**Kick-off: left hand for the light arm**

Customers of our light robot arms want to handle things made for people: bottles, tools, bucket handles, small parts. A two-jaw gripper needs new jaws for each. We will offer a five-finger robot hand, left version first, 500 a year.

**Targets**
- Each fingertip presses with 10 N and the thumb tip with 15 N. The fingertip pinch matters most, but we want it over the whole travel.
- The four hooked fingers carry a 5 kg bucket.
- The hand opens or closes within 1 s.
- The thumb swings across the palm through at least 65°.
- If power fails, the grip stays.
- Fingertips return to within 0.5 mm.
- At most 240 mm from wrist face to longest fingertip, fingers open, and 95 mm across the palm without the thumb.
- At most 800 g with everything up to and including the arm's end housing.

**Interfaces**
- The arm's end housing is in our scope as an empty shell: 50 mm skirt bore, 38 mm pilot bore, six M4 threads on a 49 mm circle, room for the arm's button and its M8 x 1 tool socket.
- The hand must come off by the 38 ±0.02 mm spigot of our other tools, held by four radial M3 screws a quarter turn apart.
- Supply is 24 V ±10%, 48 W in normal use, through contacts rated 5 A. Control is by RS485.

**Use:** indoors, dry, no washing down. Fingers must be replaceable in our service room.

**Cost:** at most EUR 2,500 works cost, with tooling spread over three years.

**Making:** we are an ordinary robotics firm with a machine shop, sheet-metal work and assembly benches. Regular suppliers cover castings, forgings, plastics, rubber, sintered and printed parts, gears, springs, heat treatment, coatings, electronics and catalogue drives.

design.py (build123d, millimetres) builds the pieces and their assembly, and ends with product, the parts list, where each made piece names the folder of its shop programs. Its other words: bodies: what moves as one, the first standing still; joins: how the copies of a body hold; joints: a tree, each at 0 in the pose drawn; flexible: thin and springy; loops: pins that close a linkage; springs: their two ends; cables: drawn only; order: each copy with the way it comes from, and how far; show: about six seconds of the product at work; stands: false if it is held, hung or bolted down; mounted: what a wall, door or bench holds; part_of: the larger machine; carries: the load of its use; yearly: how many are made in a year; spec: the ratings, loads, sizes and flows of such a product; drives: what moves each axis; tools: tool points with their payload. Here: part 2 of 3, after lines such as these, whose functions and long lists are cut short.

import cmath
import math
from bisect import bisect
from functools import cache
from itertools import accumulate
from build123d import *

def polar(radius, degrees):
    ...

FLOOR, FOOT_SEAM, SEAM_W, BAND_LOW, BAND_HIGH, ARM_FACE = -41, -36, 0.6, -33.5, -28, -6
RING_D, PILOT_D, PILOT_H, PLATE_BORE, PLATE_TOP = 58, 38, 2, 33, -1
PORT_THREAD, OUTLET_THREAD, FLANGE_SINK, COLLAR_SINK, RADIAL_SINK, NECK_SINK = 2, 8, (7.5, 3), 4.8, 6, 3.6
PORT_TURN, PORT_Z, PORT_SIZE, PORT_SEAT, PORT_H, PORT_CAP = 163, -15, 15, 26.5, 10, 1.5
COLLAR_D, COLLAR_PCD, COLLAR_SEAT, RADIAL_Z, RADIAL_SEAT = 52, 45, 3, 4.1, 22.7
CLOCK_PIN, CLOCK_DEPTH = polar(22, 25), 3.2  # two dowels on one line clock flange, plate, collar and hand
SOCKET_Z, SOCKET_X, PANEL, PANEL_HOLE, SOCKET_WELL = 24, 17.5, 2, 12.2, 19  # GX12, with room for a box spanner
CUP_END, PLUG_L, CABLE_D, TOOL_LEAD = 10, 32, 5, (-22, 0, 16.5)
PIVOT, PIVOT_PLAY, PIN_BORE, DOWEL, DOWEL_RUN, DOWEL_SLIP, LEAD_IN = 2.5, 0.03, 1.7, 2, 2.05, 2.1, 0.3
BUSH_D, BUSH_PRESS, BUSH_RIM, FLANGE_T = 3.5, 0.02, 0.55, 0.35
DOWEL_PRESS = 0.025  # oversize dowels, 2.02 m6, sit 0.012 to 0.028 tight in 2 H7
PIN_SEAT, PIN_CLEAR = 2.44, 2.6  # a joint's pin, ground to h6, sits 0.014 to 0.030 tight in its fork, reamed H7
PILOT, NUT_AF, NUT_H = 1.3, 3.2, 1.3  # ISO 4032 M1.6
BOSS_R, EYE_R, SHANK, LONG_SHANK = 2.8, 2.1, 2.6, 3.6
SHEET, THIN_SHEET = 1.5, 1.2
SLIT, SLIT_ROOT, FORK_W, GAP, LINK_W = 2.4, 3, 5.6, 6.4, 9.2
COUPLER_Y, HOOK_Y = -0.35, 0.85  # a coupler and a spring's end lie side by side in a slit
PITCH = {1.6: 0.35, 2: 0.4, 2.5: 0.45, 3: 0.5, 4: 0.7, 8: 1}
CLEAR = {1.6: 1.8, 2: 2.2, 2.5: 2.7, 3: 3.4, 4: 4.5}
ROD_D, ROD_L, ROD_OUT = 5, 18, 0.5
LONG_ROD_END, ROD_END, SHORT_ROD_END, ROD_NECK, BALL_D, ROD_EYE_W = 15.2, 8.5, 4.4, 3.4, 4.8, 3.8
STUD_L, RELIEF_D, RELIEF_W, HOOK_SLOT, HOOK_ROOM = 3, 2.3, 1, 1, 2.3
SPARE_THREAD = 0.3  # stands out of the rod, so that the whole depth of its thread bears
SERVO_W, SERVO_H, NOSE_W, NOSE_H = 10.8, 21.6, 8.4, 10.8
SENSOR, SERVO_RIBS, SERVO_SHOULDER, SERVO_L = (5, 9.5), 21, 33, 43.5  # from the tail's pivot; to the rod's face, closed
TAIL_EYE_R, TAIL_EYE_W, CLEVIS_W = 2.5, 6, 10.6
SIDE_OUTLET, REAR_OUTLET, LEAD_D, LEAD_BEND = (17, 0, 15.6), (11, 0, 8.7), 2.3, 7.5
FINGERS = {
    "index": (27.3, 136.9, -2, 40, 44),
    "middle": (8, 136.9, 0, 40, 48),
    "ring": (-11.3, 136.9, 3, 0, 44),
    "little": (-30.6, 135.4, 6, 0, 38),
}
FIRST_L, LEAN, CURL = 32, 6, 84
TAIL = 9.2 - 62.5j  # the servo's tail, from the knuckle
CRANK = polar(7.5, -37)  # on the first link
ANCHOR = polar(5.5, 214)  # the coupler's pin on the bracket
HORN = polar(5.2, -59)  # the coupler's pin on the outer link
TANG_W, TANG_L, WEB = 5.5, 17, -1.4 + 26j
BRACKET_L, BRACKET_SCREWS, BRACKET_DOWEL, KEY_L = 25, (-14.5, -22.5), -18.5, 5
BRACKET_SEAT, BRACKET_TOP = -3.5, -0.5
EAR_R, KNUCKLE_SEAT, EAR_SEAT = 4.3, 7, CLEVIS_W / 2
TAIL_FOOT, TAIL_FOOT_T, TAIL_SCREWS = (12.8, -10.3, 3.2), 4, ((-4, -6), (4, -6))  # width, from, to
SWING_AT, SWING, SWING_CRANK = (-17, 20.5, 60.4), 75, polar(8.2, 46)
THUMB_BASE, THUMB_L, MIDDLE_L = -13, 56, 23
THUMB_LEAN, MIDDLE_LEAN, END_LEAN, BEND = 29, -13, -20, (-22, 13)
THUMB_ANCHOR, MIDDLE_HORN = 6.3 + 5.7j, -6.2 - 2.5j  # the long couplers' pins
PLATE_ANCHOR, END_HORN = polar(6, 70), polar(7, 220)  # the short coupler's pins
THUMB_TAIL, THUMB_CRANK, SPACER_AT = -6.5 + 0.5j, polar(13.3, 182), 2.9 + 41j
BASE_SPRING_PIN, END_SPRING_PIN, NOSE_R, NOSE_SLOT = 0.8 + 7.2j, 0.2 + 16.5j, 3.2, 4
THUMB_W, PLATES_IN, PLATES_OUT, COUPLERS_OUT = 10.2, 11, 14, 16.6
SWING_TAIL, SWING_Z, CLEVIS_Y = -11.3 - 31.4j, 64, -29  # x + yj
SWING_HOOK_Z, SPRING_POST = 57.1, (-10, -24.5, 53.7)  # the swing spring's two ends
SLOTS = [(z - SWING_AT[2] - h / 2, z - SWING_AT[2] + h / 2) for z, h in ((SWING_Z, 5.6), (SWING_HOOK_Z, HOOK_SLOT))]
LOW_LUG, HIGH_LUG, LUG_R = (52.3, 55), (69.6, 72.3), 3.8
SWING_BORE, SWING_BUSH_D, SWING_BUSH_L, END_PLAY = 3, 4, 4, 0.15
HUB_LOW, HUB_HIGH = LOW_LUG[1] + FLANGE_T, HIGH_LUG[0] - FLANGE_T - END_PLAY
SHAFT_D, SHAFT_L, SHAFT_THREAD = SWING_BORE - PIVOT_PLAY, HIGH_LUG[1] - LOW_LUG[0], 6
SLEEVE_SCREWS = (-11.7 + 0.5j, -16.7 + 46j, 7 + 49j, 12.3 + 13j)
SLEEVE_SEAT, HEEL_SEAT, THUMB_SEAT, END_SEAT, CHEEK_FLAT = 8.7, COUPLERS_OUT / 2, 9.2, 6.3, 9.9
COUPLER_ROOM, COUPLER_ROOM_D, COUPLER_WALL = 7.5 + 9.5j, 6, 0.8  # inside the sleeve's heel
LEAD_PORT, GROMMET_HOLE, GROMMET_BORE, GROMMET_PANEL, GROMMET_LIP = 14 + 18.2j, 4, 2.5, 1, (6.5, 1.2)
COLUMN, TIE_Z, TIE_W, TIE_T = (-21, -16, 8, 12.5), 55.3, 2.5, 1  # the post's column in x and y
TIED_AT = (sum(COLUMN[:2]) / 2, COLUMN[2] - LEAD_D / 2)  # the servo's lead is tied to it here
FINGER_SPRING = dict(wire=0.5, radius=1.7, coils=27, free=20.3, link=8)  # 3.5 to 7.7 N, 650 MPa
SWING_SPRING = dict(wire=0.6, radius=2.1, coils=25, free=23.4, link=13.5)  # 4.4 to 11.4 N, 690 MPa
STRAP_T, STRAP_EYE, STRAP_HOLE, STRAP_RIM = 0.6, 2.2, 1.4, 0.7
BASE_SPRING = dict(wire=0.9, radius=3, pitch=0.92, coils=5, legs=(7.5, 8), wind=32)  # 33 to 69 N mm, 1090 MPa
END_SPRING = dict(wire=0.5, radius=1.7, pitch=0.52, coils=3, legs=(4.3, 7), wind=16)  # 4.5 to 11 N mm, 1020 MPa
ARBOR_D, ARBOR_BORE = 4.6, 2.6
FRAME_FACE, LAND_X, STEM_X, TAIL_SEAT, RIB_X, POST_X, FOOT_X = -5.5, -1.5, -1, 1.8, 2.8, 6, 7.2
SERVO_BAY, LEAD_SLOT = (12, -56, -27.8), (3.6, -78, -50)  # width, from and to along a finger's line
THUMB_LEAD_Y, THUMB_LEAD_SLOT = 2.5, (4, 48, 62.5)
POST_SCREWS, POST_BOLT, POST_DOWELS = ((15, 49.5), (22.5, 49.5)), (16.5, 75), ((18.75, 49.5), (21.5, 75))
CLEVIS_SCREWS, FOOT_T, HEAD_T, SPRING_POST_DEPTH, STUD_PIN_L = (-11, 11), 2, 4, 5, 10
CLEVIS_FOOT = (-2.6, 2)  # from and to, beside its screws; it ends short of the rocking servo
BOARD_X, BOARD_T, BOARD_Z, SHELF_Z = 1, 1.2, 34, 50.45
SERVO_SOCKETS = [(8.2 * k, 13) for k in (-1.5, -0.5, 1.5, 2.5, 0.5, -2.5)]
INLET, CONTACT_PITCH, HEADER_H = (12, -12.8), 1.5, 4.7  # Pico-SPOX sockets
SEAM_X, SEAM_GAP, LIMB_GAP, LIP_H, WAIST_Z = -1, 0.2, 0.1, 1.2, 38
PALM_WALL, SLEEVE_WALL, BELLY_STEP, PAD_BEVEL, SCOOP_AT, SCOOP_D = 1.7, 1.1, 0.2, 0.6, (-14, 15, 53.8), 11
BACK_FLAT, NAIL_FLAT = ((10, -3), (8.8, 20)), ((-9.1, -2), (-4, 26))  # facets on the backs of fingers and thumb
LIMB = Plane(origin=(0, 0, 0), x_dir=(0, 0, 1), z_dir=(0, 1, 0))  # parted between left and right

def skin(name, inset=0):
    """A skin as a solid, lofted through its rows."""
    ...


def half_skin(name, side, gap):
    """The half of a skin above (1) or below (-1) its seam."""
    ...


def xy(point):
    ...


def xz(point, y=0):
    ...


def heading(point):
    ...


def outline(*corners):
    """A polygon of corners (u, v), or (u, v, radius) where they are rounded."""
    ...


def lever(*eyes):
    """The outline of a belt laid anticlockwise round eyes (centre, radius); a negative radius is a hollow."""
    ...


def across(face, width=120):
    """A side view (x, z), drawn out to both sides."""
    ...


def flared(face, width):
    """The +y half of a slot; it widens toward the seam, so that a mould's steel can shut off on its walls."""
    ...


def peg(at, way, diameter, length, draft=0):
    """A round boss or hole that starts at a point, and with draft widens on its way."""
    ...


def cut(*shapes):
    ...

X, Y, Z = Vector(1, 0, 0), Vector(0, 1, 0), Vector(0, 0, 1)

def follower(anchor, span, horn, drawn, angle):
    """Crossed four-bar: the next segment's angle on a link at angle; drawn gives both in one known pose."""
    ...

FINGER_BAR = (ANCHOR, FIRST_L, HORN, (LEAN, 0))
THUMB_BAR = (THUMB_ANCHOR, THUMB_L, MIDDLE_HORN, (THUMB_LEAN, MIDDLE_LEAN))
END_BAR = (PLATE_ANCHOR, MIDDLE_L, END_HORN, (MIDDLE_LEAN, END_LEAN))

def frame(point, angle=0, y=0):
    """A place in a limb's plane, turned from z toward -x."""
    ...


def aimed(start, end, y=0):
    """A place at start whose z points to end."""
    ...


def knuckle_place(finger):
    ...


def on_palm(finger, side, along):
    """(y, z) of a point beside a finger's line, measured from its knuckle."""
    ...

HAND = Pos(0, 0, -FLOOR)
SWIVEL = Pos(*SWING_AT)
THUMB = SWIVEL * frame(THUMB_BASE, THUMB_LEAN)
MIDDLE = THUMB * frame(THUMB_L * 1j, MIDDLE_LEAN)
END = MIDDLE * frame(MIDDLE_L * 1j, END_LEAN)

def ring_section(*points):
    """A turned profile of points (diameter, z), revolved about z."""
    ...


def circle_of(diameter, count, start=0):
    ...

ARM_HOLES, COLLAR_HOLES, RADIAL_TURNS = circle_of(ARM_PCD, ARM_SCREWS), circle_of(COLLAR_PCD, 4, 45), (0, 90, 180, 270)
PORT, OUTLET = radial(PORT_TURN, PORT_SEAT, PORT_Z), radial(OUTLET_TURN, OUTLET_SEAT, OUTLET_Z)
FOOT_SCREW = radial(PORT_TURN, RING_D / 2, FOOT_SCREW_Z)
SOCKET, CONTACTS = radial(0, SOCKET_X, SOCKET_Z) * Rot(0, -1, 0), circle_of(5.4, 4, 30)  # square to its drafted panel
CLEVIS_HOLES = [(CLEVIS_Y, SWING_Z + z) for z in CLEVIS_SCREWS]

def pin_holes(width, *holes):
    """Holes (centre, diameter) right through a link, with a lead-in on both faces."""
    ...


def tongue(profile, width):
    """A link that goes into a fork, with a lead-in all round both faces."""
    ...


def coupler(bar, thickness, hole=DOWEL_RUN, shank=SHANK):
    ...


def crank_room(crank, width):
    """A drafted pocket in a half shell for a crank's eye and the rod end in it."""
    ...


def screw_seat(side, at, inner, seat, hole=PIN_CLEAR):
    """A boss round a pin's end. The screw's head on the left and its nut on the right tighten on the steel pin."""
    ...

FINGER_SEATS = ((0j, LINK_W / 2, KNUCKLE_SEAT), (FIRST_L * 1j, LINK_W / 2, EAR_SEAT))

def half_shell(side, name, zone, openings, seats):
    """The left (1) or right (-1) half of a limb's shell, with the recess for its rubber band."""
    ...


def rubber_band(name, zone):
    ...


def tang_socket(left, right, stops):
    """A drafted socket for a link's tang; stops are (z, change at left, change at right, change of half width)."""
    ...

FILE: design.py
# ---- Thumb ----


def make_thumb_post():
    axis, far, column = complex(*SWING_AT[:2]), 25, COLUMN[1::2]
    corner = complex(COLUMN[0] + 1, COLUMN[2] + 1)
    with BuildPart() as post:
        with BuildSketch(Plane.XY.offset(LOW_LUG[0])):
            add(lever((axis, LUG_R), (corner, 1), (complex(0, corner.imag), 1), (complex(0, far - 1), 1)))
            add(outline((FRAME_FACE, 0), (5, 0), (5, 30), (FRAME_FACE, 30)), mode=Mode.SUBTRACT)
            add(outline((column[0], 0), (0, 0), (0, column[1]), (*column, 1.6)), mode=Mode.SUBTRACT)  # servo's room
        extrude(amount=30, both=True)
        feet = (LOW_LUG[0], FOOT_T, POST_SCREWS[0][1] - 2.5, -40), (HIGH_LUG[1], HEAD_T, POST_BOLT[1] + 2.5, 40)
        for lug, thick, end, way in feet:
            foot = FRAME_FACE - thick
            cut(across(outline((-30, lug), (foot, lug), (foot, end), (0, end), (0, end + way), (-30, end + way))))
        with BuildSketch(Plane.XY.offset(LOW_LUG[1])):  # one column stays between the lugs
            add(outline((-30, column[1]), column, (column[0], 0), (0, 0), (0, 30), (-30, 30)))
        extrude(amount=HIGH_LUG[0] - LOW_LUG[1], mode=Mode.SUBTRACT)
        with BuildSketch(Plane.XY.offset(LOW_LUG[0])):  # the low lug lies under the crank's dowel all through the swing
            add(lever((axis, LUG_R - 1), (complex(FRAME_FACE - 3, far - 2), 1), (axis + SWING_CRANK, 1.6)))
        extrude(amount=LOW_LUG[1] - LOW_LUG[0])
        cut(peg((*xy(axis), LOW_LUG[0]), Z, SWING_BORE, 25))
        cut(peg((*xy(axis), HIGH_LUG[1] - LEAD_IN), Z, SWING_BORE, 1, 45))
        cut(*[peg((FRAME_FACE, *hole), -X, CLEAR[2], FOOT_T) for hole in POST_SCREWS])
        cut(*[peg((FRAME_FACE, *hole), -X, DOWEL, HEAD_T) for hole in POST_DOWELS])
        cut(peg((FRAME_FACE, *POST_BOLT), -X, 2, HEAD_T))
    return post.part


def make_servo_clevis():
    back, end, y = FRAME_FACE - SWING_TAIL.real, CLEVIS_SCREWS[1] + 2, CLEVIS_Y - SWING_TAIL.imag
    heel, toe = y + CLEVIS_FOOT[0] + 0.2, y + CLEVIS_FOOT[1] - 0.2
    with BuildPart() as clevis:
        with BuildSketch():
            foot = [complex(back - 0.2, heel), complex(back - 0.2, toe), complex(back - FOOT_T, toe)]
            add(lever((2j, 2.3), (0j, 2.3), *[(corner, 0.2) for corner in foot]))
        extrude(amount=end, both=True)
        for low, high in ((-20, -CLEVIS_W / 2), (-GAP / 2, GAP / 2), (CLEVIS_W / 2, 20)):
            cut(across(outline((-5, low), (back - FOOT_T, low), (back - FOOT_T, high), (-5, high))))
        cut(peg((0, 0, -end), Z, PIVOT, 2 * end), peg((0, 0, CLEVIS_W / 2 - LEAD_IN), Z, PIVOT, 1, 45))
        cut(peg((back, y, 0), -X, DOWEL, FOOT_T), *[peg((back, y, z), -X, CLEAR[2], FOOT_T) for z in CLEVIS_SCREWS])
    return clevis.part


def make_thumb_bracket():
    low, high, half, nose = HUB_LOW - SWING_AT[2], HUB_HIGH - SWING_AT[2], THUMB_W / 2, THUMB_BASE - 6
    anchor, root = THUMB_BASE + THUMB_ANCHOR, THUMB_BASE + NOSE_SLOT
    with BuildPart() as bracket:
        with BuildSketch(Plane.XY.offset(low)):
            side = [(complex(nose, 1 - half), 1), (complex(-4, 1 - half), 1)]
            back = [(complex(-0.2, half + 4), -4), (complex(nose, half - 1), 1)]
            add(lever(*side, (0j, 3.2), (SWING_CRANK, EYE_R + 0.2), *back))
        extrude(amount=high - low)
        with BuildSketch(Plane.XZ):
            add(lever((THUMB_BASE, NOSE_R), (-4 - 4.2j, 1), (12 - 5j, 1), (12 + 9j, 1), (-3.5 + 8j, 1), (anchor, 2.6)))
        extrude(amount=20, both=True, mode=Mode.INTERSECT)
        for under, over in SLOTS:  # for the rod end, and for the spring's hook
            cut(across(outline((3, under), (15, under), (15, over), (3, over))))
        cut(across(outline((nose, -10), (root, -10), (root, 10), (nose, 10)), GAP))  # for the base spring
        cut(peg((0, 0, low), Z, SWING_BUSH_D, 20), peg((*xy(SWING_CRANK), low), Z, DOWEL, 20))
        for at, size in ((0j, SWING_BUSH_D), (SWING_CRANK, DOWEL)):
            cut(peg((*xy(at), high - LEAD_IN), Z, size, 1, 45), peg((*xy(at), low + LEAD_IN), -Z, size, 1, 45))
        pin_holes(THUMB_W, (THUMB_BASE, BUSH_D), (anchor, PIN_SEAT))
    return bracket.part


PLATE_DOWELS = (THUMB_L * 1j + PLATE_ANCHOR, BASE_SPRING_PIN)
PLATE_FITS = ((0j, PIN_SEAT), (THUMB_TAIL, PIN_SEAT), (THUMB_L * 1j, BUSH_D), *[(at, DOWEL) for at in PLATE_DOWELS])


def make_thumb_plate():
    top, holes = THUMB_L * 1j, (*PLATE_FITS, (SPACER_AT, CLEAR[1.6]))
    with BuildPart() as plate:
        with BuildSketch():
            tip = [(top + PLATE_ANCHOR, 2), (top, BOSS_R + 0.1), (-13 + 40j, -10)]
            add(lever((0j, BOSS_R), (SPACER_AT, 2.6), *tip, (THUMB_TAIL, BOSS_R)))
            for centre, diameter in holes:
                with Locations(xy(centre)):
                    Circle(diameter / 2, mode=Mode.SUBTRACT)
        extrude(amount=SHEET)
    return plate.part


def make_plate_spacer():
    with BuildPart() as spacer:
        Cylinder(2, PLATES_IN)
        Hole(1.6 / 2)
    return spacer.part


def make_long_coupler():
    return coupler(THUMB_BAR, THIN_SHEET, PIVOT, LONG_SHANK)


def make_short_coupler():
    return coupler(END_BAR, SHEET)


def make_thumb_middle_link():
    with BuildPart() as link:
        with BuildSketch(Plane.XZ):  # the hollow clears the short coupler's pin
            back = [(-9 + 13j, 1.5), (THUMB_CRANK, EYE_R), (MIDDLE_HORN, 2.6)]
            add(lever((0j, BOSS_R), (-0.6 + 5.9j, -2.1), (END_SPRING_PIN, EYE_R), (MIDDLE_L * 1j, BOSS_R), *back))
        extrude(amount=THUMB_W / 2, both=True)
        with BuildSketch(Plane.XZ):
            Rectangle(40, 60)
            add(outline((-20, 4), (-7.5, 4), (-7.5, 12), (-20, 12)), mode=Mode.SUBTRACT)
        extrude(amount=GAP / 2, both=True, mode=Mode.SUBTRACT)
        pin_holes(THUMB_W, (0j, PIN_SEAT), (MIDDLE_HORN, PIN_SEAT), (MIDDLE_L * 1j, PIN_SEAT))
        pin_holes(THUMB_W, (THUMB_CRANK, DOWEL), (END_SPRING_PIN, DOWEL))
    return link.part


def make_thumb_end_link():
    corners = [(complex(x, TANG_L - 1), 1) for x in (BOSS_R - 1, 1 - BOSS_R)]
    blank = tongue(lever((0j, BOSS_R), *corners, (complex(-BOSS_R - 5, 3), -5), (END_HORN, EYE_R)), FORK_W)
    with BuildPart() as link:
        add(blank)
        cut(across(outline((-10, -10), (10, -10), (10, SLIT_ROOT), (-10, SLIT_ROOT)), SLIT))
        pin_holes(FORK_W, (0j, BUSH_D), (END_HORN, DOWEL))
    return link.part


def thumb_sleeve(side):
    """One half of the cover of the thumb's first segment."""
    lip = [(-25, 60), (-16.3, 60), (-16.3, 53, 6), (-13, 47.5, 5), (-4, 47, 12), (5, 51.5), (20, 52)]
    mouth = outline(*lip, (20, 70), (-25, 70))
    heel = outline((2.5, -6), (4.6, -1.5, 3), (5.5, 5.5, 4), (10.5, 10.6), (20, 11), (20, -6))
    belly = outline((20, 10), (5, 14, 8), (-1.5, 32, 25), (3, 46, 4), (20, 47))
    bevel, lining = (across(outline((-19, -9), (rise - 3.2, -9), (rise - 19, 3.2), (-25, 3.2))) for rise in (0, 1.8))
    boss, well = screw_seat(side, 0j, PLATES_OUT / 2, HEEL_SEAT, CLEAR[2.5])
    key = xz(SPACER_AT, PLATES_OUT / 2)  # a socket over the spacer's screw keeps the sleeve from turning
    flats = [(xz(LEAD_PORT + way * GROMMET_PANEL / 2), way * X, GROMMET_LIP[0] + 0.2) for way in (1, -1)]
    land = peg(flats[1][0], X, GROMMET_LIP[0] + 1, GROMMET_PANEL).split(LIMB.offset(LIMB_GAP / 2))
    with BuildPart() as sleeve:
        add(half_skin("sleeve", 1, LIMB_GAP))
        cut(skin("sleeve", SLEEVE_WALL).cut(boss, lining, peg(key, Y, 5.6, 12)), bevel, peg(key, Y, 3.25, 1.6))
        cut(across(belly) - skin("sleeve", BELLY_STEP))
        cut(peg(xz(COUPLER_ROOM), Y, COUPLER_ROOM_D, 12) & skin("sleeve", COUPLER_WALL))  # coupler's room
        add(land)  # the two halves close round the grommet
        cut(peg(xz(LEAD_PORT - 4), X, GROMMET_HOLE, 8), *[peg(*flat, 2) for flat in flats])
        cut(across(mouth), across(heel), across(outline((-4, -9), (9, -9), (9, 3), (-4, 3)), PLATES_OUT))
        cut(*well)
        for screw in SLEEVE_SCREWS:
            if side < 0:  # the heads stand on this half
                add(peg(xz(screw), Y, 3.5, SLEEVE_SEAT))
                cut(peg(xz(screw), Y, CLEAR[1.6], 20), peg(xz(screw, SLEEVE_SEAT), Y, 3.4, 9))
            else:
                add(peg(xz(screw), Y, 3.5, 20) & skin("sleeve", 0.6))
                cut(peg(xz(screw), Y, PILOT, 4.5))
    return sleeve.part


def make_thumb_sleeve_left():
    return thumb_sleeve(1)


def make_thumb_sleeve_right():
    return mirror(thumb_sleeve(-1), Plane.XZ)


def thumb_band_zone():
    lower = [(-22, 11.5), (-12, 10, 6), (-7, 7.3, 6), (-1, 8, 8), (12, 4)]
    upper = [(12, 18.5), (-1, 18, 5), (-6, 20, 5), (-22, 18)]
    return across(outline(*lower, *upper), 40)


def thumb_openings():
    ear = MIDDLE_L * 1j
    end = lever((-22 + 22j, 1), (-6 + 25j, 2.2), (ear, -3.8), (4.8 + 21j, 1), (14 + 21j, 1), (45j, 8))
    hem = [(-25, -4.2), (-14.3, -4.2), (-9.5, -11.5, 4), (1.3, -8), (0.5, -5.5), (4.5, -2.5, 3), (6, 3)]
    skirt = outline(*hem, (15, 3), (15, -20), (-25, -20))
    between, horn = outline((-4, 20), (12, 20), (12, 35), (-4, 35)), outline((-14, 21), (0, 21), (0, 34), (-14, 34))
    slots = flared(between, THUMB_W), flared(horn, GAP + 0.4), crank_room(THUMB_CRANK, THUMB_W)
    neck = peg(xz(THUMB_CRANK), xz(polar(1, 262)), ROD_NECK + 0.4, 6)  # the rod end's, with the thumb open
    flat = peg((0, CHEEK_FLAT, 0), Y, 50, 2)
    return [across(end, 40), across(skirt, 40), flat, *slots, neck]


THUMB_SEATS = (
    (0j, PLATES_OUT / 2 + 0.2, THUMB_SEAT),
    (MIDDLE_HORN, COUPLERS_OUT / 2 + 0.1, THUMB_SEAT),
    (MIDDLE_L * 1j, THUMB_W / 2, END_SEAT),
)


def make_thumb_shell_left():
    return half_shell(1, "middle", thumb_band_zone(), thumb_openings(), THUMB_SEATS)


def make_thumb_shell_right():
    return half_shell(-1, "middle", thumb_band_zone(), thumb_openings(), THUMB_SEATS)


def make_thumb_band():
    return rubber_band("middle", thumb_band_zone())


def thumb_tip_hollows():
    """The room for the end joint, and the socket for the tang."""
    reach = 40
    front = [(complex(-reach, -reach), 1), (complex(reach, -reach), 1), (reach + 3.3j, 1)]
    opening = lever(*front, (0j, 4.2), (-6.5 + 2.2j, -2), (-reach - 1j, 1))
    stops = [(-3, -0.25, 0.25, 0.25), (TANG_L + 0.1, -0.05, 0.05, 0.05)]
    return across(opening, 2 * reach), tang_socket(-BOSS_R, BOSS_R, stops)


def thumb_tip_skin():
    return skin("thumb tip") - across(outline(*NAIL_FLAT, (-20, 26), (-20, -2)), 40)


def make_thumb_tip():
    with BuildPart() as tip:
        add(thumb_tip_skin())
        cut(*thumb_tip_hollows())
    return tip.part


# ---- Springs ----


def finger_hooks(curl):
    """The pins on which a finger's spring hangs: the crank's and the horn's, in the first link's coordinates."""
    horn = FIRST_L * 1j + polar(1, follower(*FINGER_BAR, LEAN + curl)) * HORN
    return Vector(xz(CRANK)), Vector(xz(horn, HOOK_Y))


SWING_HOOKS = Vector(SPRING_POST), Vector(*xy(complex(*SWING_AT[:2]) + SWING_CRANK), SWING_HOOK_Z)


def fitted_length(hooks, wire, link, **_):
    """Over the hooks, of which one lies on the first pin and one in the link on the second."""
    return round((hooks[1] - hooks[0]).length + DOWEL / 2 + 1.5 * wire - link, 1)


def hooked_spring(hooks, wire, radius, link, twist=0, **_):
    """The second hook is turned against the first by twist."""
    length, eye = fitted_length(hooks, wire, link), radius + wire / 2
    with BuildPart() as spring:
        with BuildSketch(Plane.XY.offset(eye + radius)):
            Circle(radius + wire / 2 + 0.01)
            Circle(radius - wire / 2 - 0.01, mode=Mode.SUBTRACT)
        extrude(amount=length - 2 * (eye + radius))
        for centre, turn in ((eye, 1), (length - eye, -1)):
            shank = peg((radius, 0, centre), turn * Z, wire, radius + wire)
            section = shank.faces().sort_by(Axis.Z)[::turn][0]
            hook = shank.fuse(Solid.revolve(section, 200, Axis((0, 0, centre), turn * Y)))
            add(hook.rotate(Axis.Z, twist * (turn < 0)))
    return spring.part


def spring_link(wire, link, **_):
    far = link - (STRAP_HOLE - wire) / 2
    with BuildPart() as strap:
        with BuildSketch():
            add(lever((0j, STRAP_EYE / 2 + STRAP_RIM), (far, STRAP_HOLE / 2 + STRAP_RIM)))
            Circle(STRAP_EYE / 2, mode=Mode.SUBTRACT)
            with Locations((far, 0)):
                Circle(STRAP_HOLE / 2, mode=Mode.SUBTRACT)
        extrude(amount=STRAP_T)
    return strap.part


def make_spring_link():
    return spring_link(**FINGER_SPRING)


def make_long_spring_link():
    return spring_link(**SWING_SPRING)


def make_open_spring():
    return hooked_spring(finger_hooks(FINGERS["ring"][3]), twist=90, **FINGER_SPRING)


def make_curled_spring():
    return hooked_spring(finger_hooks(FINGERS["index"][3]), twist=90, **FINGER_SPRING)


def make_swing_spring():
    return hooked_spring(SWING_HOOKS, **SWING_SPRING)


# What a wound spring's legs lean on, as (place seen from its joint, radius): first on the outer link, then the inner
BASE_SEATS = (BASE_SPRING_PIN * polar(1, THUMB_LEAN), DOWEL / 2), (complex(NOSE_SLOT, 7.25), 0)
END_SEATS = (complex(BOSS_R, SLIT_ROOT) * polar(1, END_LEAN), 0), (END_SPRING_PIN - MIDDLE_L * 1j, DOWEL / 2)


def spring_legs(seats, wire, radius, pitch, coils, legs, **_):
    """The direction in which the wire enters the coil, the angle through which it is wound, and the legs' tips."""
    past = [math.degrees(math.asin((radius + wire / 2 + pin) / abs(at))) for at, pin in seats]
    enters, leaves = heading(-seats[0][0]) - past[0], heading(seats[1][0]) + past[1]
    wound = 360 * coils + (leaves - enters) % 360
    first, last = complex(-legs[0], -radius) * polar(1, enters), complex(legs[1], -radius) * polar(1, leaves)
    return enters, wound, xz(first, -pitch * wound / 720), xz(last, pitch * wound / 720)


def wound_spring(seats, sizes):
    (enters, wound, first, last), wire = spring_legs(seats, **sizes), sizes["wire"]
    with BuildPart() as spring:
        with BuildSketch(), Locations((sizes["radius"], 0)):
            Rectangle(wire + 0.02, last[1] - first[1] + wire + 0.02)
        revolve(axis=Axis.Y)
        for tip, turn, length in zip((first, last), (enters, enters + wound + 180), sizes["legs"]):
            add(peg(tip, xz(polar(1, turn)), wire, length))
    return spring.part


def make_base_spring():
    return wound_spring(BASE_SEATS, BASE_SPRING)


def make_end_spring():
    return wound_spring(END_SEATS, END_SPRING)


def make_spring_arbor():
    with BuildPart() as arbor:
        Cylinder(ARBOR_D / 2, GAP - 0.2)
        Hole(ARBOR_BORE / 2)
    return arbor.part


# ---- Pins, bushes and rod ends ----


def joint_pin(length, pin=PIVOT - PIVOT_PLAY, bore=PIN_BORE):
    """Hollow; it reaches through the shells, so that its screw squeezes no plastic."""
    end = length / 2
    with BuildPart() as turned:
        ring_section((bore, -end), (pin - 0.2, -end), (pin, 0.3 - end), (pin, end - 0.3), (pin - 0.2, end), (bore, end))
    return turned.part


def make_swing_shaft():
    blank = joint_pin(SHAFT_L, SHAFT_D, 2 - PITCH[2])
    with BuildPart() as shaft:
        add(blank)
        cut(*[peg(side * Z * SHAFT_L / 2, -side * Z, 2, SHAFT_THREAD) for side in (1, -1)])
    return shaft.part


def make_finger_pin():
    return joint_pin(2 * EAR_SEAT)


def make_knuckle_pin():
    return joint_pin(2 * KNUCKLE_SEAT)


def make_thumb_end_pin():
    return joint_pin(2 * END_SEAT)


def make_thumb_base_pin():
    return joint_pin(2 * HEEL_SEAT)


def make_thumb_middle_pin():
    return joint_pin(2 * THUMB_SEAT)


def bush(length, bore=PIVOT, seat=BUSH_D):
    """Its flange lies below z = 0: it stops the press, and takes the joint's side thrust."""
    outside, rim = seat + BUSH_PRESS, seat + 2 * BUSH_RIM
    with BuildPart() as turned:
        flange = [(bore, -FLANGE_T), (rim, -FLANGE_T), (rim, 0), (outside, 0)]
        ring_section(*flange, (outside, length - LEAD_IN), (outside - LEAD_IN, length), (bore, length))
        cut(peg((0, 0, LEAD_IN - FLANGE_T), -Z, bore, 1, 45))
    return turned.part


def make_bush():
    return bush((FORK_W - SLIT) / 2)


def make_plate_bush():
    return bush(SHEET)


def make_swing_bush():
    return bush(SWING_BUSH_L, SWING_BORE, SWING_BUSH_D)


def rod_end_blank(length):
    """The ball is the origin. The M3 stud is set in a servo's rod by half turns, and held there by thread lock."""
    tip, relief = -length - STUD_L, SPARE_THREAD - length
    neck = relief + RELIEF_W
    with BuildPart() as blank:
        stud = [(0, tip), (2.4, tip), (3, tip + 0.3), (3, relief), (RELIEF_D, relief), (RELIEF_D, neck)]
        ring_section(*stud, (ROD_NECK, neck), (ROD_NECK, 0), (0, 0))
        Sphere(BALL_D / 2)
    return blank.part


def rod_end(length):
    blank = rod_end_blank(length)
    with BuildPart() as end:
        add(blank)
        with Locations((0, BALL_D / 2, 0), (0, -BALL_D / 2, 0)):  # two flats
            Box(BALL_D, BALL_D - ROD_EYE_W, BALL_D, mode=Mode.SUBTRACT)
        pin_holes(ROD_EYE_W, (0j, DOWEL_RUN))
    return end.part


def make_long_rod_end():
    plain = rod_end(LONG_ROD_END)
    with BuildPart() as end:
        add(plain)
        with Locations((0, 0, BALL_D - HOOK_ROOM)):  # a finger's spring hooks on the pin in this slit
            Box(2 * BALL_D, HOOK_SLOT, 2 * BALL_D, mode=Mode.SUBTRACT)
    return end.part


def make_rod_end():
    return rod_end(ROD_END)


def make_short_rod_end():
    return rod_end(SHORT_ROD_END)


# ---- Bought parts ----


def servo_block(width, height, low, start, end, radius):
    """A length of a servo's case, whose underside lies low below the rod."""
    corners = [(-low, -width / 2), (height - low, -width / 2), (height - low, width / 2), (-low, width / 2)]
    section = outline(*[(*corner, radius) for corner in corners])
    add(Solid.extrude(Plane.XY.offset(start) * section, (0, 0, end - start)))


def servo_case():
    """Force sensor, rear cap, ribbed motor housing, reducer, and the nose that guides the rod."""
    low, nose = SERVO_W / 2, SERVO_L - ROD_OUT
    servo_block(SERVO_W, SERVO_W, low, *SENSOR, 2.4)
    servo_block(SERVO_W, SERVO_H, low, SENSOR[1], SERVO_RIBS, 2.4)
    servo_block(SERVO_W - 0.8, SERVO_H - 0.8, low - 0.4, SERVO_RIBS, SERVO_RIBS + 11.3, 2)
    for k in range(7):
        servo_block(SERVO_W, SERVO_H, low, SERVO_RIBS + 0.7 + 1.5 * k, SERVO_RIBS + 1.6 + 1.5 * k, 2.4)
    servo_block(SERVO_W, SERVO_H, low, SERVO_RIBS + 11.3, SERVO_SHOULDER, 2.4)
    servo_block(NOSE_W, NOSE_H, low - 1, SERVO_SHOULDER, nose, 1.2)
    cut(peg((0, 0, nose), -Z, ROD_D + 0.06, ROD_L - ROD_OUT + 0.1))
    cut(*[peg((x, y, nose), -Z, 1.6, 0.4) for x in (-3.2, 5.2) for y in (-3, 3)])


def make_servo(turn, outlet, inward):
    """The motor lies beside the screw. The force sensor ends in an eye, against which the case is turned."""
    with BuildPart() as case:
        servo_case()
        add(peg(outlet, inward, 4, 1))
    with BuildPart() as servo:
        add(case.part.rotate(Axis.Z, turn))
        add(across(lever((0j, TAIL_EYE_R), (SENSOR[0] * 1j, TAIL_EYE_R)), TAIL_EYE_W if turn else SERVO_W))
        cut(peg((0, -SERVO_W, 0), Y, PIVOT, 2 * SERVO_W))
    return servo.part


def make_servo_rod():
    with BuildPart() as rod:
        ring_section((0, -ROD_L), (ROD_D, -ROD_L), (ROD_D, 0), (3, 0), (3, -3), (2.5, -3), (2.5, -4.5), (0, -4.5))
    return rod.part


def make_grommet():
    (lip, thick), half = GROMMET_LIP, GROMMET_PANEL / 2
    side = [(GROMMET_HOLE, half), (lip, half), (lip, half + thick), (GROMMET_BORE, half + thick)]
    with BuildPart() as grommet:
        ring_section(*side, *[(d, -z) for d, z in side[::-1]])
        fillet([edge for k in (0, -1) for edge in grommet.faces().sort_by(Axis.Z)[k].edges()], 0.8)
    return grommet.part


def make_cable_tie():
    """Drawn tight round the post's column and the lead, with its tail cut off."""
    front, back, near, far = COLUMN
    eyes = [(complex(*TIED_AT), LEAD_D / 2), (complex(back, near), 0), (complex(back, far), 0)]
    eyes += [(complex(front, far), 0), (complex(front + 1, near + 1), 1)]
    with BuildPart() as tie:
        with BuildSketch(Plane.XY.offset(TIE_Z)):
            add(lever(*[(at, radius + TIE_T) for at, radius in eyes]))
            add(lever(*eyes), mode=Mode.SUBTRACT)
        extrude(amount=TIE_W)
        with Locations((TIED_AT[0] + 0.5, near - LEAD_D - 2, TIE_Z + TIE_W / 2)):
            Box(5, 3.6, 4.7)
    return tie.part


def cap_screw(size, length, head, height, key):
    with BuildPart() as screw:
        tip = [(0, -length), (0.76 * size, -length), (size, 0.12 * size - length)]
        ring_section(*tip, (size, 0), (head, 0), (head, 0.9 * height), (head - 0.16 * height, height), (0, height))
        with BuildSketch(Plane.XY.offset(height)):
            RegularPolygon(key / 2, 6, major_radius=False)
        extrude(amount=-0.55 * height, mode=Mode.SUBTRACT)
    return screw.part


def pan_screw(size, length, head, height):
    with BuildPart() as screw:
        tip = [(0, -length), (0.76 * size, -length), (size, 0.12 * size - length)]
        ring_section(*tip, (size, 0), (head, 0), (head, height), (0, height))
        fillet(screw.faces().sort_by(Axis.Z)[-1].edges(), 0.55 * height)
        with BuildSketch(Plane.XY.offset(height)):
            Rectangle(size, size / 4)
            Rectangle(size / 4, size)
        extrude(amount=-0.6 * height, mode=Mode.SUBTRACT)
    return screw.part


def dowel(length):
    with BuildPart() as pin:
        Cylinder((DOWEL + DOWEL_PRESS) / 2, length)
        chamfer(pin.edges().filter_by(GeomType.CIRCLE), 0.3)
    return pin.part


def make_spring_stud():
    shank, tip = DOWEL + DOWEL_PRESS, -STUD_PIN_L
    with BuildPart() as stud:
        ring_section((0, tip), (1.6, tip), (shank, tip + 0.6), (shank, 0), (3.6, 0), (3.6, 1.3), (0, 1.3))
        fillet(stud.faces().sort_by(Axis.Z)[-1].edges(), 1.2)
    return stud.part


def make_nut():
    corners = NUT_AF / math.cos(math.radians(30))
    with BuildPart() as nut:
        faces = [(1.6, 0), (NUT_AF - 0.1, 0), (corners + 0.1, 0.2)]
        ring_section(*faces, *[(d, NUT_H - z) for d, z in faces[::-1]])
        with BuildSketch():
            RegularPolygon(corners / 2, 6)
        extrude(amount=NUT_H, mode=Mode.INTERSECT)
    return nut.part


def make_socket():
    """GX12-4 panel socket; the panel's back lies on z = 0."""
    with BuildPart() as socket:
        flange = [(12, -2), (15, -2), (15, 0), (12, 0)]
        ring_section((0, -6.5), (12, -6.5), *flange, (12, 9.5), (9.6, 9.5), (9.6, 1), (0, 1))
        add([peg((*pin, -CUP_END), Z, 0.9, CUP_END + 7.5) for pin in CONTACTS])
    return socket.part


def make_socket_nut():
    with BuildPart() as nut:
        with BuildSketch(Plane.XY.offset(PANEL)):
            RegularPolygon(7, 6, major_radius=False)
            Circle(6.04, mode=Mode.SUBTRACT)
        extrude(amount=2)
    return nut.part


def make_plug():
    """A slim cable plug for the GX12-4 socket, in the socket's coordinates."""
    with BuildPart() as plug:
        ring_section(
            *[(0, 1), (9.3, 1), (9.3, 9.5), (10.7, 9.5), (10.7, 10.5), (9.3, 10.5), (9.3, 11.7), (10.2, 11.7)],
            *[(10.2, 21), (11, 21), (11, 25), (8, 26.5), (8, PLUG_L), (CABLE_D, PLUG_L), (CABLE_D, 14), (0, 14)],
        )
        cut(*[peg((*pin, 1), Z, 0.96, 7) for pin in CONTACTS])
        add(peg((0, 0, 23), X, 2.6, 6.3))  # the shell's locking screw
        for x in (-4.2, 4.2):  # the cable clamp's ears and screws
            add([peg((x, -2, PLUG_L - 2.3), Y, 3.2, 4), peg((x, -3.2, PLUG_L - 2.3), Y, 2.6, 6.4)])
    return plug.part


def make_plug_ring():
    with BuildPart() as ring:
        ring_section((12, 4.5), (14.6, 4.5), (14.6, 11), (13.4, 11.6), (9.5, 11.6), (9.5, 10.5), (12, 10.5))
        cut(*[peg((*groove, 5.5), Z, 0.7, 7) for groove in circle_of(14.7, 30)])
    return ring.part


def make_tool_socket():
    with BuildPart() as socket:
        ring_section((0, -5), (8, -5), (8, 0), (10, 0), (10, 6), (8, 6), (8, 1.5), (0, 1.5))
    return socket.part


def make_tool_plug():
    with BuildPart() as plug:  # an elbow
        ring_section((0, 1.5), (8, 1.5), (8, 6), (9.6, 6), (9.6, 12), (9, 12), (9, 21), (8, 22), (0, 22))
        add(peg(TOOL_LEAD, X, 8, -TOOL_LEAD[0]))
    return plug.part


# ---- Where each copy sits, what holds it, and in which order it goes in ----

PLACES, BODIES, JOINS, ORDER = {}, {"palm": []}, [], []
JOINTS, LOOPS, DRIVES, SPRINGS, CABLES, TIPS = [], [], [], [], [], {}
UPRIGHT = {1: Rot(-90, 0, 0), -1: Rot(90, 0, 0)}  # z turned to +y or -y
FLIPPED, FORWARD, BACKWARD = Rot(180, 0, 0), Rot(0, -90, 0), Rot(0, 90, 0)


def copy(piece, body, place, held=None):
    """Names the next copy of a piece; held is (copy, join)."""
    PLACES.setdefault(piece, []).append(HAND * place)
    name = f"{piece}-{len(PLACES[piece])}"
    BODIES.setdefault(body, []).append(name)
    if held:
        JOINS.append([name, *held])
    return name


def point(place, local=(0, 0, 0)):
    return [round(v, 3) for v in (HAND * place * Pos(*local)).position]


def way(place, local):
    return (place * Pos(*local)).position - place.position


def put(copies, source=None, travel=30):
    step = {"put": [copies] if isinstance(copies, str) else copies}
    return {**step, "from": [round(v, 5) for v in source], "travel": travel} if source else step


def group(name, *steps):
    ORDER.append({"group": name, "steps": list(steps)})
    return "@" + name


def crosswise(place, at=0j, y=0, side=1):
    """On a pin's axis, y from the middle, with z pointing to that side."""
    return place * Pos(*xz(at, side * y)) * UPRIGHT[side]


def flat_link(place, start, end, y, thickness):
    return place * frame(start, heading(end - start), y + thickness / 2) * UPRIGHT[-1]


def both_sides(piece, body, place, at, y, held=None):
    """A pair of screws or bushes on one axis, and their two steps."""
    return [put(copy(piece, body, crosswise(place, at, y, side), held), way(place, side * Y), 15) for side in (1, -1)]


def bolted(body, place, at, seat):
    """A nut, and a screw through a hollow pin; the screw is the shortest that fills the nut."""
    nut = copy("Pin nut", body, crosswise(place, at, seat, -1) * Rot(0, 0, 90))
    screw = copy(f"Pin screw {2 * math.ceil(seat + NUT_H / 2)}", body, crosswise(place, at, seat))
    return [put(screw, way(place, Y)), put(nut, way(place, -Y), 15)]


def pair_of_bushes(link, body, place, at, width):
    places = [crosswise(place, at, -width / 2, side) for side in (1, -1)]
    return [put(copy("Bush", body, seat, (link, "press")), way(seat, -Z), 10) for seat in places]

def hook_spring(pieces, bodies, place, hooks, axis, side, sizes):
    """A hooked spring, its shank toward side, and its link, which swings about axis with the coupler or rod beside it."""
    back = hooks[0] - hooks[1]
    flat = Plane(origin=hooks[1] - axis * STRAP_T / 2, x_dir=back - axis * back.dot(axis), z_dir=axis)
    ends = hooks[0] + back.normalized() * (DOWEL / 2 + sizes["wire"]), hooks[1] + flat.x_dir * sizes["link"]
    along = (ends[1] - ends[0]).normalized()
    seat = place * Plane(origin=ends[0], x_dir=side - along * side.dot(along), z_dir=along).location
    spring, far = copy(pieces[0], bodies[0], seat), point(seat, Z * fitted_length(hooks, **sizes))
    SPRINGS.append({"copy": spring, "from": [bodies[0], point(seat)], "to": [bodies[1], far]})
    strap, eye = copy(pieces[1], bodies[1], place * flat.location), ends[1] - along * sizes["radius"]
    unhook = {"at": point(place, eye), "axis": list(way(place, along.cross(axis).normalized())), "angle": 135}
    return group(f"{spring} and link".lower(), put(strap), {**put(spring, way(place, -along)), "turn": unhook})


def wind_spring(piece, bodies, place, seats, sizes):
    """A wound spring on the joint between an outer and an inner body."""
    spring, tips = copy(piece, bodies[1], place), [point(place, tip) for tip in spring_legs(seats, **sizes)[2:]]
    SPRINGS.append({"copy": spring, "from": [bodies[0], tips[0]], "to": [bodies[1], tips[1]]})
    return spring


def locating_dowel(holder, place):
    """It takes a servo's thrust into the frame."""
    return put(copy("Locating dowel", "palm", place * FORWARD, (holder, "press")), X, 10)


def joint(name, kind, on, moves, place, axis, span):
    axis, span = [round(v, 6) for v in way(place, axis)], [round(min(span), 2), round(max(span), 2)]
    JOINTS.append(dict(name=name, type=kind, on=on, moves=moves, at=point(place), axis=axis, range=span))


def loop(first, second, place, at):
    LOOPS.append({"between": [first, second], "at": point(place, xz(at)), "axis": [round(v, 6) for v in way(place, Y)]})


def sweep_of(low, high):
    return [low + (high - low) * k / 20 for k in range(21)]


def rocking(pivot, now, path):
    """The angles through which a link on pivot turns as its far end runs along path."""
    return [heading((end - pivot) / (now - pivot)) for end in path]


def servo(name, kind, on, place, tail, pin, path):
    """A servo with its rod end, between its tail and a crank's pin."""
    case_at, eye_at = place * aimed(tail, pin), place * frame(pin, heading(pin - tail) - 90)
    piece = {"Finger": "Long rod end", "Thumb": "Rod end", "Swing": "Short rod end"}[kind]
    length = {"Finger": LONG_ROD_END, "Thumb": ROD_END, "Swing": SHORT_ROD_END}[kind]
    parts = [copy(f"{kind} servo", f"{name} servo", case_at)]
    parts.append(copy(f"{kind} servo rod", f"{name} rod", eye_at * Pos(0, 0, -length)))
    end = copy(piece, f"{name} rod", eye_at)
    joint(f"{name} servo tail", "hinge", on, f"{name} servo", case_at, -Y, rocking(tail, pin, path))
    strokes = [abs(other - tail) - abs(pin - tail) for other in path]
    joint(f"{name} stroke", "slide", f"{name} servo", f"{name} rod", eye_at * Pos(0, 0, -ROD_L), Z, strokes)
    return group(f"{name} drive", put(parts), put(end, way(eye_at, Z))), parts[:2], case_at


def lead(*through_points, diameter=LEAD_D):
    """A cable through (body, place, point, direction)."""
    points = [[body, point(place, at), list(way(place, to).normalized())] for body, place, at, to in through_points]
    CABLES.append({"d": diameter, "finish": "black rubber", "through": points})


def fixed(*course):
    return [("palm", Pos(), at, to) for at, to in course]


def to_board(address, arrives):
    """The end of a servo's lead, in its socket on the board."""
    y, z = SERVO_SOCKETS[address - 1]
    return fixed(((BOARD_X + BOARD_T + HEADER_H, y, BOARD_Z + z), arrives))


def fit_finger(name):
    curl, length = FINGERS[name][3:]
    first, outer, tie = f"{name} first segment", f"{name} outer segment", f"{name} coupler"
    angle, angles, elbow = LEAN + curl, sweep_of(LEAN, LEAN + CURL), FIRST_L * 1j
    bend, bends = follower(*FINGER_BAR, angle), [follower(*FINGER_BAR, a) for a in angles]
    horn, *horns = [polar(1, a) * (elbow + polar(1, b) * HORN) for a, b in zip([angle, *angles], [bend, *bends])]
    base = knuckle_place(name)
    near = base * frame(0j, angle)
    far, side, along_tie = near * frame(elbow, bend), way(base, Y), way(base * aimed(ANCHOR, horn), Z)
    joint(f"{name} knuckle", "hinge", "palm", first, base, -Y, [-curl, CURL - curl])
    joint(f"{name} middle joint", "hinge", first, outer, far, -Y, [b - bend for b in bends])
    joint(f"{name} coupler pin", "hinge", "palm", tie, base * frame(ANCHOR), -Y, rocking(ANCHOR, horn, horns))
    cranks = [polar(1, a) * CRANK for a in angles]
    drive, motor, case_at = servo(name, "Finger", "palm", base, TAIL, polar(1, angle) * CRANK, cranks)
    loop(tie, outer, base, horn)
    loop(f"{name} rod", first, near, CRANK)
    DRIVES.append(dict(joint=f"{name} knuckle", by=motor, rated=0.78, peak=1.11, speed=100, brake=True))

    outer_link = copy("Outer finger link", outer, far)
    coil = f"{'Curled' if curl else 'Open'} finger spring", "Spring link"
    spring = hook_spring(coil, (first, tie), near, finger_hooks(curl), Y, X, FINGER_SPRING)
    linkage = group(
        f"{name} outer linkage",
        put(outer_link),
        *pair_of_bushes(outer_link, outer, far, 0j, FORK_W),
        put(copy("Finger coupler", tie, flat_link(base, ANCHOR, horn, COUPLER_Y, SHEET)), way(near, (1, 0, -0.5))),
        put(spring, way(near, (1, 0, -0.5))),
        put(copy("Short dowel", outer, crosswise(far, HORN), (outer_link, "press")), side),
    )
    size = {"middle": "Long ", "little": "Short "}.get(name, "")
    core = copy(f"{size}fingertip core".capitalize(), outer, far, (outer_link, "glue"))
    rubber = copy(f"{size}fingertip".capitalize(), outer, far, (core, "overmould"))
    TIPS[name] = (rubber, point(far, (-5, 0, length - 7)))
    bracket, link = copy("Knuckle bracket", "palm", base), copy("First finger link", first, near)
    shells = [copy(f"Finger shell {hand}", first, near) for hand in ("left", "right")]
    tail = base * frame(TAIL)
    clevis = copy("Tail clevis", "palm", tail)
    tail_pin = copy("Finger pin", "palm", crosswise(tail), (clevis, "press"))
    drive = group(f"{name} drive and clevis", put(drive), put(clevis, -X), put(tail_pin, side))
    finger = group(
        f"{name} finger",
        put(bracket),
        *pair_of_bushes(bracket, "palm", base, 0j, FORK_W),
        locating_dowel(bracket, base * Pos(BRACKET_TOP - 0.1 - KEY_L / 2, 0, BRACKET_DOWEL)),
        put(link, way(near, Z), 50),
        put(copy("Knuckle pin", first, crosswise(near), (link, "press")), side),
        put(linkage, along_tie, 50),
        put(copy("Finger pin", first, crosswise(near, elbow), (link, "press")), side),
        put(copy("Short dowel", "palm", crosswise(base, ANCHOR), (bracket, "press")), side),
        put(drive, X),
        put(copy("Dowel", first, crosswise(near, CRANK), (link, "press")), side),
        put(shells[0], side),
        put(shells[1], -side),
        *[step for at, _, seat in FINGER_SEATS for step in bolted(first, near, at, seat)],
        put(copy("Finger band", first, near, (shells[0], "glue")), way(near, Z), 60),  # stretched on
        # The rubber is injected round its core in a second mould
        put(group(f"{name} fingertip", put(core), {"put": [rubber], "in_place": "poured"}), way(far, Z)),
    )
    seats = [base * Pos(FRAME_FACE, 0, along) * FORWARD for along in BRACKET_SCREWS]
    tail_seats = [tail * Pos(TAIL_SEAT + TAIL_FOOT_T - TAIL.real, *hole) * BACKWARD for hole in TAIL_SCREWS]
    # The lead runs under the clevis in its slot, rises behind it and bows over to its socket
    address, rise = 4 - list(FINGERS).index(name), LEAD_SLOT[1] + 1.5
    (y, z), (socket_y, socket_z) = on_palm(name, 0, rise), SERVO_SOCKETS[address - 1]
    lead(
        (f"{name} servo", case_at * Rot(0, 0, 180), REAR_OUTLET, -Z),
        ("palm", base, (-2.5, 0, rise + LEAD_BEND), -Z),
        ("palm", base, (LEAD_BEND - 2.5, 0, rise), X),
        *fixed(((13.6, (y + socket_y) / 2, (z + BOARD_Z + socket_z) / 2), (0, socket_y - y, BOARD_Z + socket_z - z))),
        *to_board(address, -X),
    )
    return [
        put(finger, X, 60),
        put([copy("Frame screw", "palm", seat) for seat in seats], -X),
        put([copy("Clevis screw", "palm", seat) for seat in tail_seats], X),
    ]


def build_thumb():
    bracket, first, middle, end = "thumb bracket", "thumb first segment", "thumb middle segment", "thumb end segment"
    base, top, tip = SWIVEL * frame(THUMB_BASE), THUMB_L * 1j, MIDDLE_L * 1j
    leans = [THUMB_LEAN - bend for bend in (0, *sweep_of(*BEND))]
    middles = [follower(*THUMB_BAR, a) for a in leans]
    ends = [follower(*END_BAR, b) for b in middles]
    horn, *horns = [polar(1, a) * (top + polar(1, b) * MIDDLE_HORN) for a, b in zip(leans, middles)]
    end_horn, *end_horns = [polar(1, b) * (tip + polar(1, c) * END_HORN) for b, c in zip(middles, ends)]
    crank, *cranks = [top + polar(1, b) * THUMB_CRANK for b in middles]
    joint("thumb swing", "hinge", "palm", bracket, SWIVEL, Z, [-SWING, 0])
    joint("thumb bend", "hinge", bracket, first, THUMB, Y, BEND)
    joint("thumb middle joint", "hinge", first, middle, MIDDLE, Y, [MIDDLE_LEAN - b for b in middles])
    joint("thumb end joint", "hinge", middle, end, END, Y, [END_LEAN - c for c in ends])
    drive, motor, case_at = servo("thumb bend", "Thumb", first, THUMB, THUMB_TAIL, crank, cranks)
    loop("thumb bend rod", middle, THUMB, crank)
    DRIVES.append(dict(joint="thumb bend", by=motor, rated=1.7, peak=2.4, speed=37, brake=True))
    lead(
        ("thumb bend servo", case_at, SIDE_OUTLET, X),
        (first, THUMB, xz(LEAD_PORT + GROMMET_PANEL), X),
        # It slides in the grommet as the servo rocks, and is tied to the post. The 52 between them arch over the swing
        # axis inside the notch, never taut, and bend no tighter than R7 over both of the thumb's ranges
        *fixed(((-14.7, 15.6, 88.4), (0.9, -1, 0)), ((-11.8, 5.8, 82.1), (-0.25, -0.55, -1))),
        *fixed(((-16.6, 4.5, 70.4), (-0.35, 0.2, -1)), ((*TIED_AT, TIE_Z + TIE_W), -Z), ((*TIED_AT, TIE_Z), -Z)),
        *fixed(((-11.5, 4.5, 47.8), (1, -0.4, 0)), ((-3.5, THUMB_LEAD_Y, 54), (0.4, 0, 1))),
        *fixed(((5.5, THUMB_LEAD_Y, 61), X), ((13.9, 3.3, 54), (0, 0.1, -1))),
        *to_board(5, -X),
    )
    ties = []
    for side, hand in ((1, "left"), (-1, "right")):
        tie, y = f"thumb {hand} coupler", side * (PLATES_OUT + COUPLERS_OUT) / 4
        pivot = base * frame(THUMB_ANCHOR, 0, y)
        joint(f"{tie} pin", "hinge", bracket, tie, pivot, -Y, rocking(THUMB_ANCHOR, horn, horns))
        loop(tie, middle, base * Pos(0, y, 0), horn)
        ties.append(put(copy("Long thumb coupler", tie, flat_link(base, THUMB_ANCHOR, horn, y, THIN_SHEET)), side * Y))
    tie, upper = "thumb end coupler", THUMB * frame(top)
    pivot = upper * frame(PLATE_ANCHOR)
    joint(f"{tie} pin", "hinge", first, tie, pivot, -Y, rocking(PLATE_ANCHOR, end_horn, end_horns))
    loop(tie, end, upper, end_horn)

    end_link, tie_at = copy("Thumb end link", end, END), flat_link(upper, PLATE_ANCHOR, end_horn, COUPLER_Y, SHEET)
    linkage = group(
        "thumb end linkage",
        put(end_link),
        *pair_of_bushes(end_link, end, END, 0j, FORK_W),
        put(wind_spring("Thumb end spring", (end, middle), MIDDLE * frame(tip), END_SEATS, END_SPRING), way(END, -Z)),
        put(copy("Short thumb coupler", tie, tie_at), way(END, -Z)),
        put(copy("Short dowel", end, crosswise(END, END_HORN), (end_link, "press")), Y),
    )
    swivel = copy("Thumb bracket", bracket, SWIVEL)
    hubs = [Pos(*SWING_AT[:2], HUB_LOW), Pos(*SWING_AT[:2], HUB_HIGH) * FLIPPED]
    coil = wind_spring("Thumb base spring", (first, bracket), base, BASE_SEATS, BASE_SPRING)
    root = group(
        "thumb root",
        put(swivel),
        *pair_of_bushes(swivel, bracket, base, 0j, THUMB_W),
        *[put(copy("Swing bush", bracket, hub, (swivel, "press")), way(hub, -Z), 10) for hub in hubs],
        put(group("base spring", put(copy("Spring arbor", bracket, crosswise(base))), put(coil, Y)), -X),
    )
    plates, cheeks = [], []
    for side in (1, -1):
        plates.append(copy("Thumb plate", first, flat_link(THUMB, 0j, 1, side * (PLATES_IN + SHEET) / 2, SHEET)))
        eye = copy("Plate bush", first, crosswise(THUMB, top, PLATES_IN / 2, side), (plates[-1], "press"))
        cheeks.append(group(f"thumb cheek {len(plates)}", put(plates[-1]), put(eye, -side * Y)))
    dowels = [copy("Plate dowel", first, crosswise(THUMB, at), (plates[0], "press")) for at in PLATE_DOWELS]
    base_pin = copy("Thumb base pin", first, crosswise(THUMB), (plates[0], "press"))
    tail_pin = copy("Knuckle pin", first, crosswise(THUMB, THUMB_TAIL), (plates[0], "press"))
    JOINS.extend([pin, plates[1], "press"] for pin in (*dowels, base_pin, tail_pin))
    spacer, cheek = copy("Plate spacer", first, crosswise(THUMB, SPACER_AT)), PLATES_OUT / 2
    link = copy("Thumb middle link", middle, MIDDLE)
    grommet = copy("Grommet", first, THUMB * Pos(*xz(LEAD_PORT)) * BACKWARD)  # on the lead before its plug is crimped
    shells = [copy(f"Thumb shell {hand}", middle, MIDDLE) for hand in ("left", "right")]
    rubber = copy("Thumb tip", end, END, (end_link, "glue"))
    TIPS["thumb"] = (rubber, point(END, (5.5, 0, 19)))
    return swivel, group(
        "thumb",
        put(link),
        put(linkage, way(upper * aimed(PLATE_ANCHOR, end_horn), Z), 40),
        put(copy("Thumb end pin", middle, crosswise(END), (link, "press")), Y),
        put(copy("Dowel", middle, crosswise(MIDDLE, END_SPRING_PIN), (link, "press")), Y),
        put(drive, way(case_at, -Z)),
        put(copy("Dowel", middle, crosswise(MIDDLE, THUMB_CRANK), (link, "press")), Y),
        put([copy("Thumb middle pin", middle, crosswise(MIDDLE), (link, "press")), *dowels], Y),
        put(tail_pin, Y),
        put(cheeks[0], Y),
        put([base_pin, spacer], -Y),
        put(root, -Y),
        put(cheeks[1], -Y),
        *both_sides("Small screw", first, THUMB, SPACER_AT, cheek),
        put(copy("Thumb base pin", bracket, crosswise(base, THUMB_ANCHOR), (swivel, "press")), Y),
        put(copy("Thumb middle pin", middle, crosswise(MIDDLE, MIDDLE_HORN), (link, "press")), Y),
        *ties,
        *bolted(bracket, base, THUMB_ANCHOR, COUPLERS_OUT / 2),
        put(shells[0], Y),
        put(shells[1], -Y),
        *[step for at, _, seat in THUMB_SEATS for step in bolted(middle, MIDDLE, at, seat)],
        # The band is stretched over the shells before it is bonded
        put(copy("Thumb band", middle, MIDDLE, (shells[0], "glue")), way(MIDDLE, (0.2, 0, 1)), 45),
        put(rubber, way(END, Z)),
        put(copy("Thumb sleeve left", first, THUMB), Y),
        put(grommet, -Y),
        put(copy("Thumb sleeve right", first, THUMB), -Y),
        *bolted(first, THUMB, 0j, HEEL_SEAT),
        put([copy("Shell screw", first, crosswise(THUMB, at, SLEEVE_SEAT, -1)) for at in SLEEVE_SCREWS], -Y),
    )


def fit_swing(swivel, thumb):
    """The thumb is pinned to its post and its swing servo on the bench, and goes on the frame as one unit."""
    level, axis = Pos(0, 0, SWING_Z) * Rot(-90, 0, 0), complex(*SWING_AT[:2])  # the servo works in a level plane
    pin, pins = axis + SWING_CRANK, [axis + polar(1, a) * SWING_CRANK for a in sweep_of(-SWING, 0)]
    drive, motor, case_at = servo("thumb swing", "Swing", "palm", level, SWING_TAIL, pin, pins)
    loop("thumb swing rod", "thumb bracket", level, pin)
    DRIVES.append(dict(joint="thumb swing", by=motor, rated=0.79, peak=1.13, speed=99, brake=True))
    lead(
        ("thumb swing servo", case_at * Rot(0, 0, -90), REAR_OUTLET, -Z),
        *fixed(((-9.1, -33.9, 71.6), (1, -1, -0.7)), ((2, -35, 66.8), (1, 0.3, -0.1))),
        *fixed(((10.6, -29, 64.5), (1, 1, -0.7)), ((13, -23.3, 54.5), (-0.1, 0.4, -1))),
        *to_board(6, -X),
    )
    post, foot = copy("Thumb post", "palm", Pos()), FRAME_FACE - FOOT_T
    ends = Pos(*xy(axis), HIGH_LUG[1]), Pos(*xy(axis), LOW_LUG[0]) * FLIPPED
    coil = "Swing spring", "Long spring link"
    spring = hook_spring(coil, ("palm", "thumb swing rod"), Pos(), SWING_HOOKS, -Z, -Z, SWING_SPRING)
    whole = group(
        "thumb unit",
        put(thumb),
        put(group("thumb post", put(post), *[locating_dowel(post, Pos(FRAME_FACE, *at)) for at in POST_DOWELS]), -Y),
        put(copy("Swing shaft", "palm", ends[0] * Pos(0, 0, -SHAFT_L / 2)), Z),
        put(copy("Frame screw", "palm", ends[0]), Z),
        put(spring, -Y, 60),
        put(drive, -Y),
        put(copy("Plate dowel", "thumb bracket", Pos(*xy(pin), (HUB_LOW + HUB_HIGH) / 2), (swivel, "press")), Z),
    )
    clevis = Pos(*xy(SWING_TAIL), SWING_Z)
    fork, key = copy("Servo clevis", "palm", clevis), Pos(FRAME_FACE, CLEVIS_Y, SWING_Z)
    stud = Pos(FRAME_FACE + SPRING_POST_DEPTH - STUD_PIN_L, *SPRING_POST[1:]) * FORWARD
    return [
        put(group("servo clevis", put(fork), locating_dowel(fork, key)), -X),
        put([copy("Frame screw", "palm", Pos(foot, *hole) * FORWARD) for hole in CLEVIS_HOLES], -X),
        put(whole, -X),
        put([copy("Frame screw", "palm", Pos(foot, *hole) * FORWARD) for hole in POST_SCREWS], -X),
        put(copy("Post screw", "palm", Pos(RIB_X, *POST_BOLT) * BACKWARD), X),
        put(copy("Finger pin", "palm", clevis), Z),
        *bolted("palm", clevis * UPRIGHT[-1], 0j, CLEVIS_W / 2),
        put(copy("Frame screw", "palm", ends[1]), -Z),
        put(copy("Spring stud", "palm", stud, ("Palm frame-1", "press")), -X),
        {"put": [copy("Cable tie", "palm", Pos(), (post, "tie"))], "in_place": "tied"},
    ]


def clocked(piece, pin, z):
    """A round piece of the wrist with its dowel."""
    holder = copy(piece, "palm", Pos())
    return group(piece.lower(), put(holder), put(copy(pin, "palm", Pos(*xy(CLOCK_PIN), z), (holder, "press")), Z))


def build_arm_end():
    flange = copy("Arm flange", "palm", Pos())
    return group(
        "arm end",
        put(flange),
        put(copy("Flange band", "palm", Pos(0, 0, BAND_LOW)), -Z),
        put(copy("Foot ring", "palm", Pos(0, 0, FLOOR), (flange, "press")), -Z),
        put(copy("Frame screw", "palm", FOOT_SCREW), way(FOOT_SCREW, Z)),
        put(copy("Port boss", "palm", PORT), way(PORT, Z)),
        put(copy("Port cap", "palm", PORT * Pos(0, 0, PORT_H)), way(PORT, Z)),
        put(copy("Port screw", "palm", PORT * Pos(0, 0, PORT_H + PORT_CAP)), way(PORT, Z)),
        put(copy("Tool socket", "palm", OUTLET), way(OUTLET, Z)),
        put(clocked("Adapter plate", "Dowel", (ARM_FACE + PLATE_TOP) / 2), Z),
        put([copy("Flange screw", "palm", Pos(*hole, PLATE_TOP - FLANGE_SINK[1])) for hole in ARM_HOLES], Z),
        put(copy("Adapter collar", "palm", Pos()), Z),
        put([copy("Collar screw", "palm", Pos(*hole, COLLAR_SEAT)) for hole in COLLAR_HOLES], Z),
    )
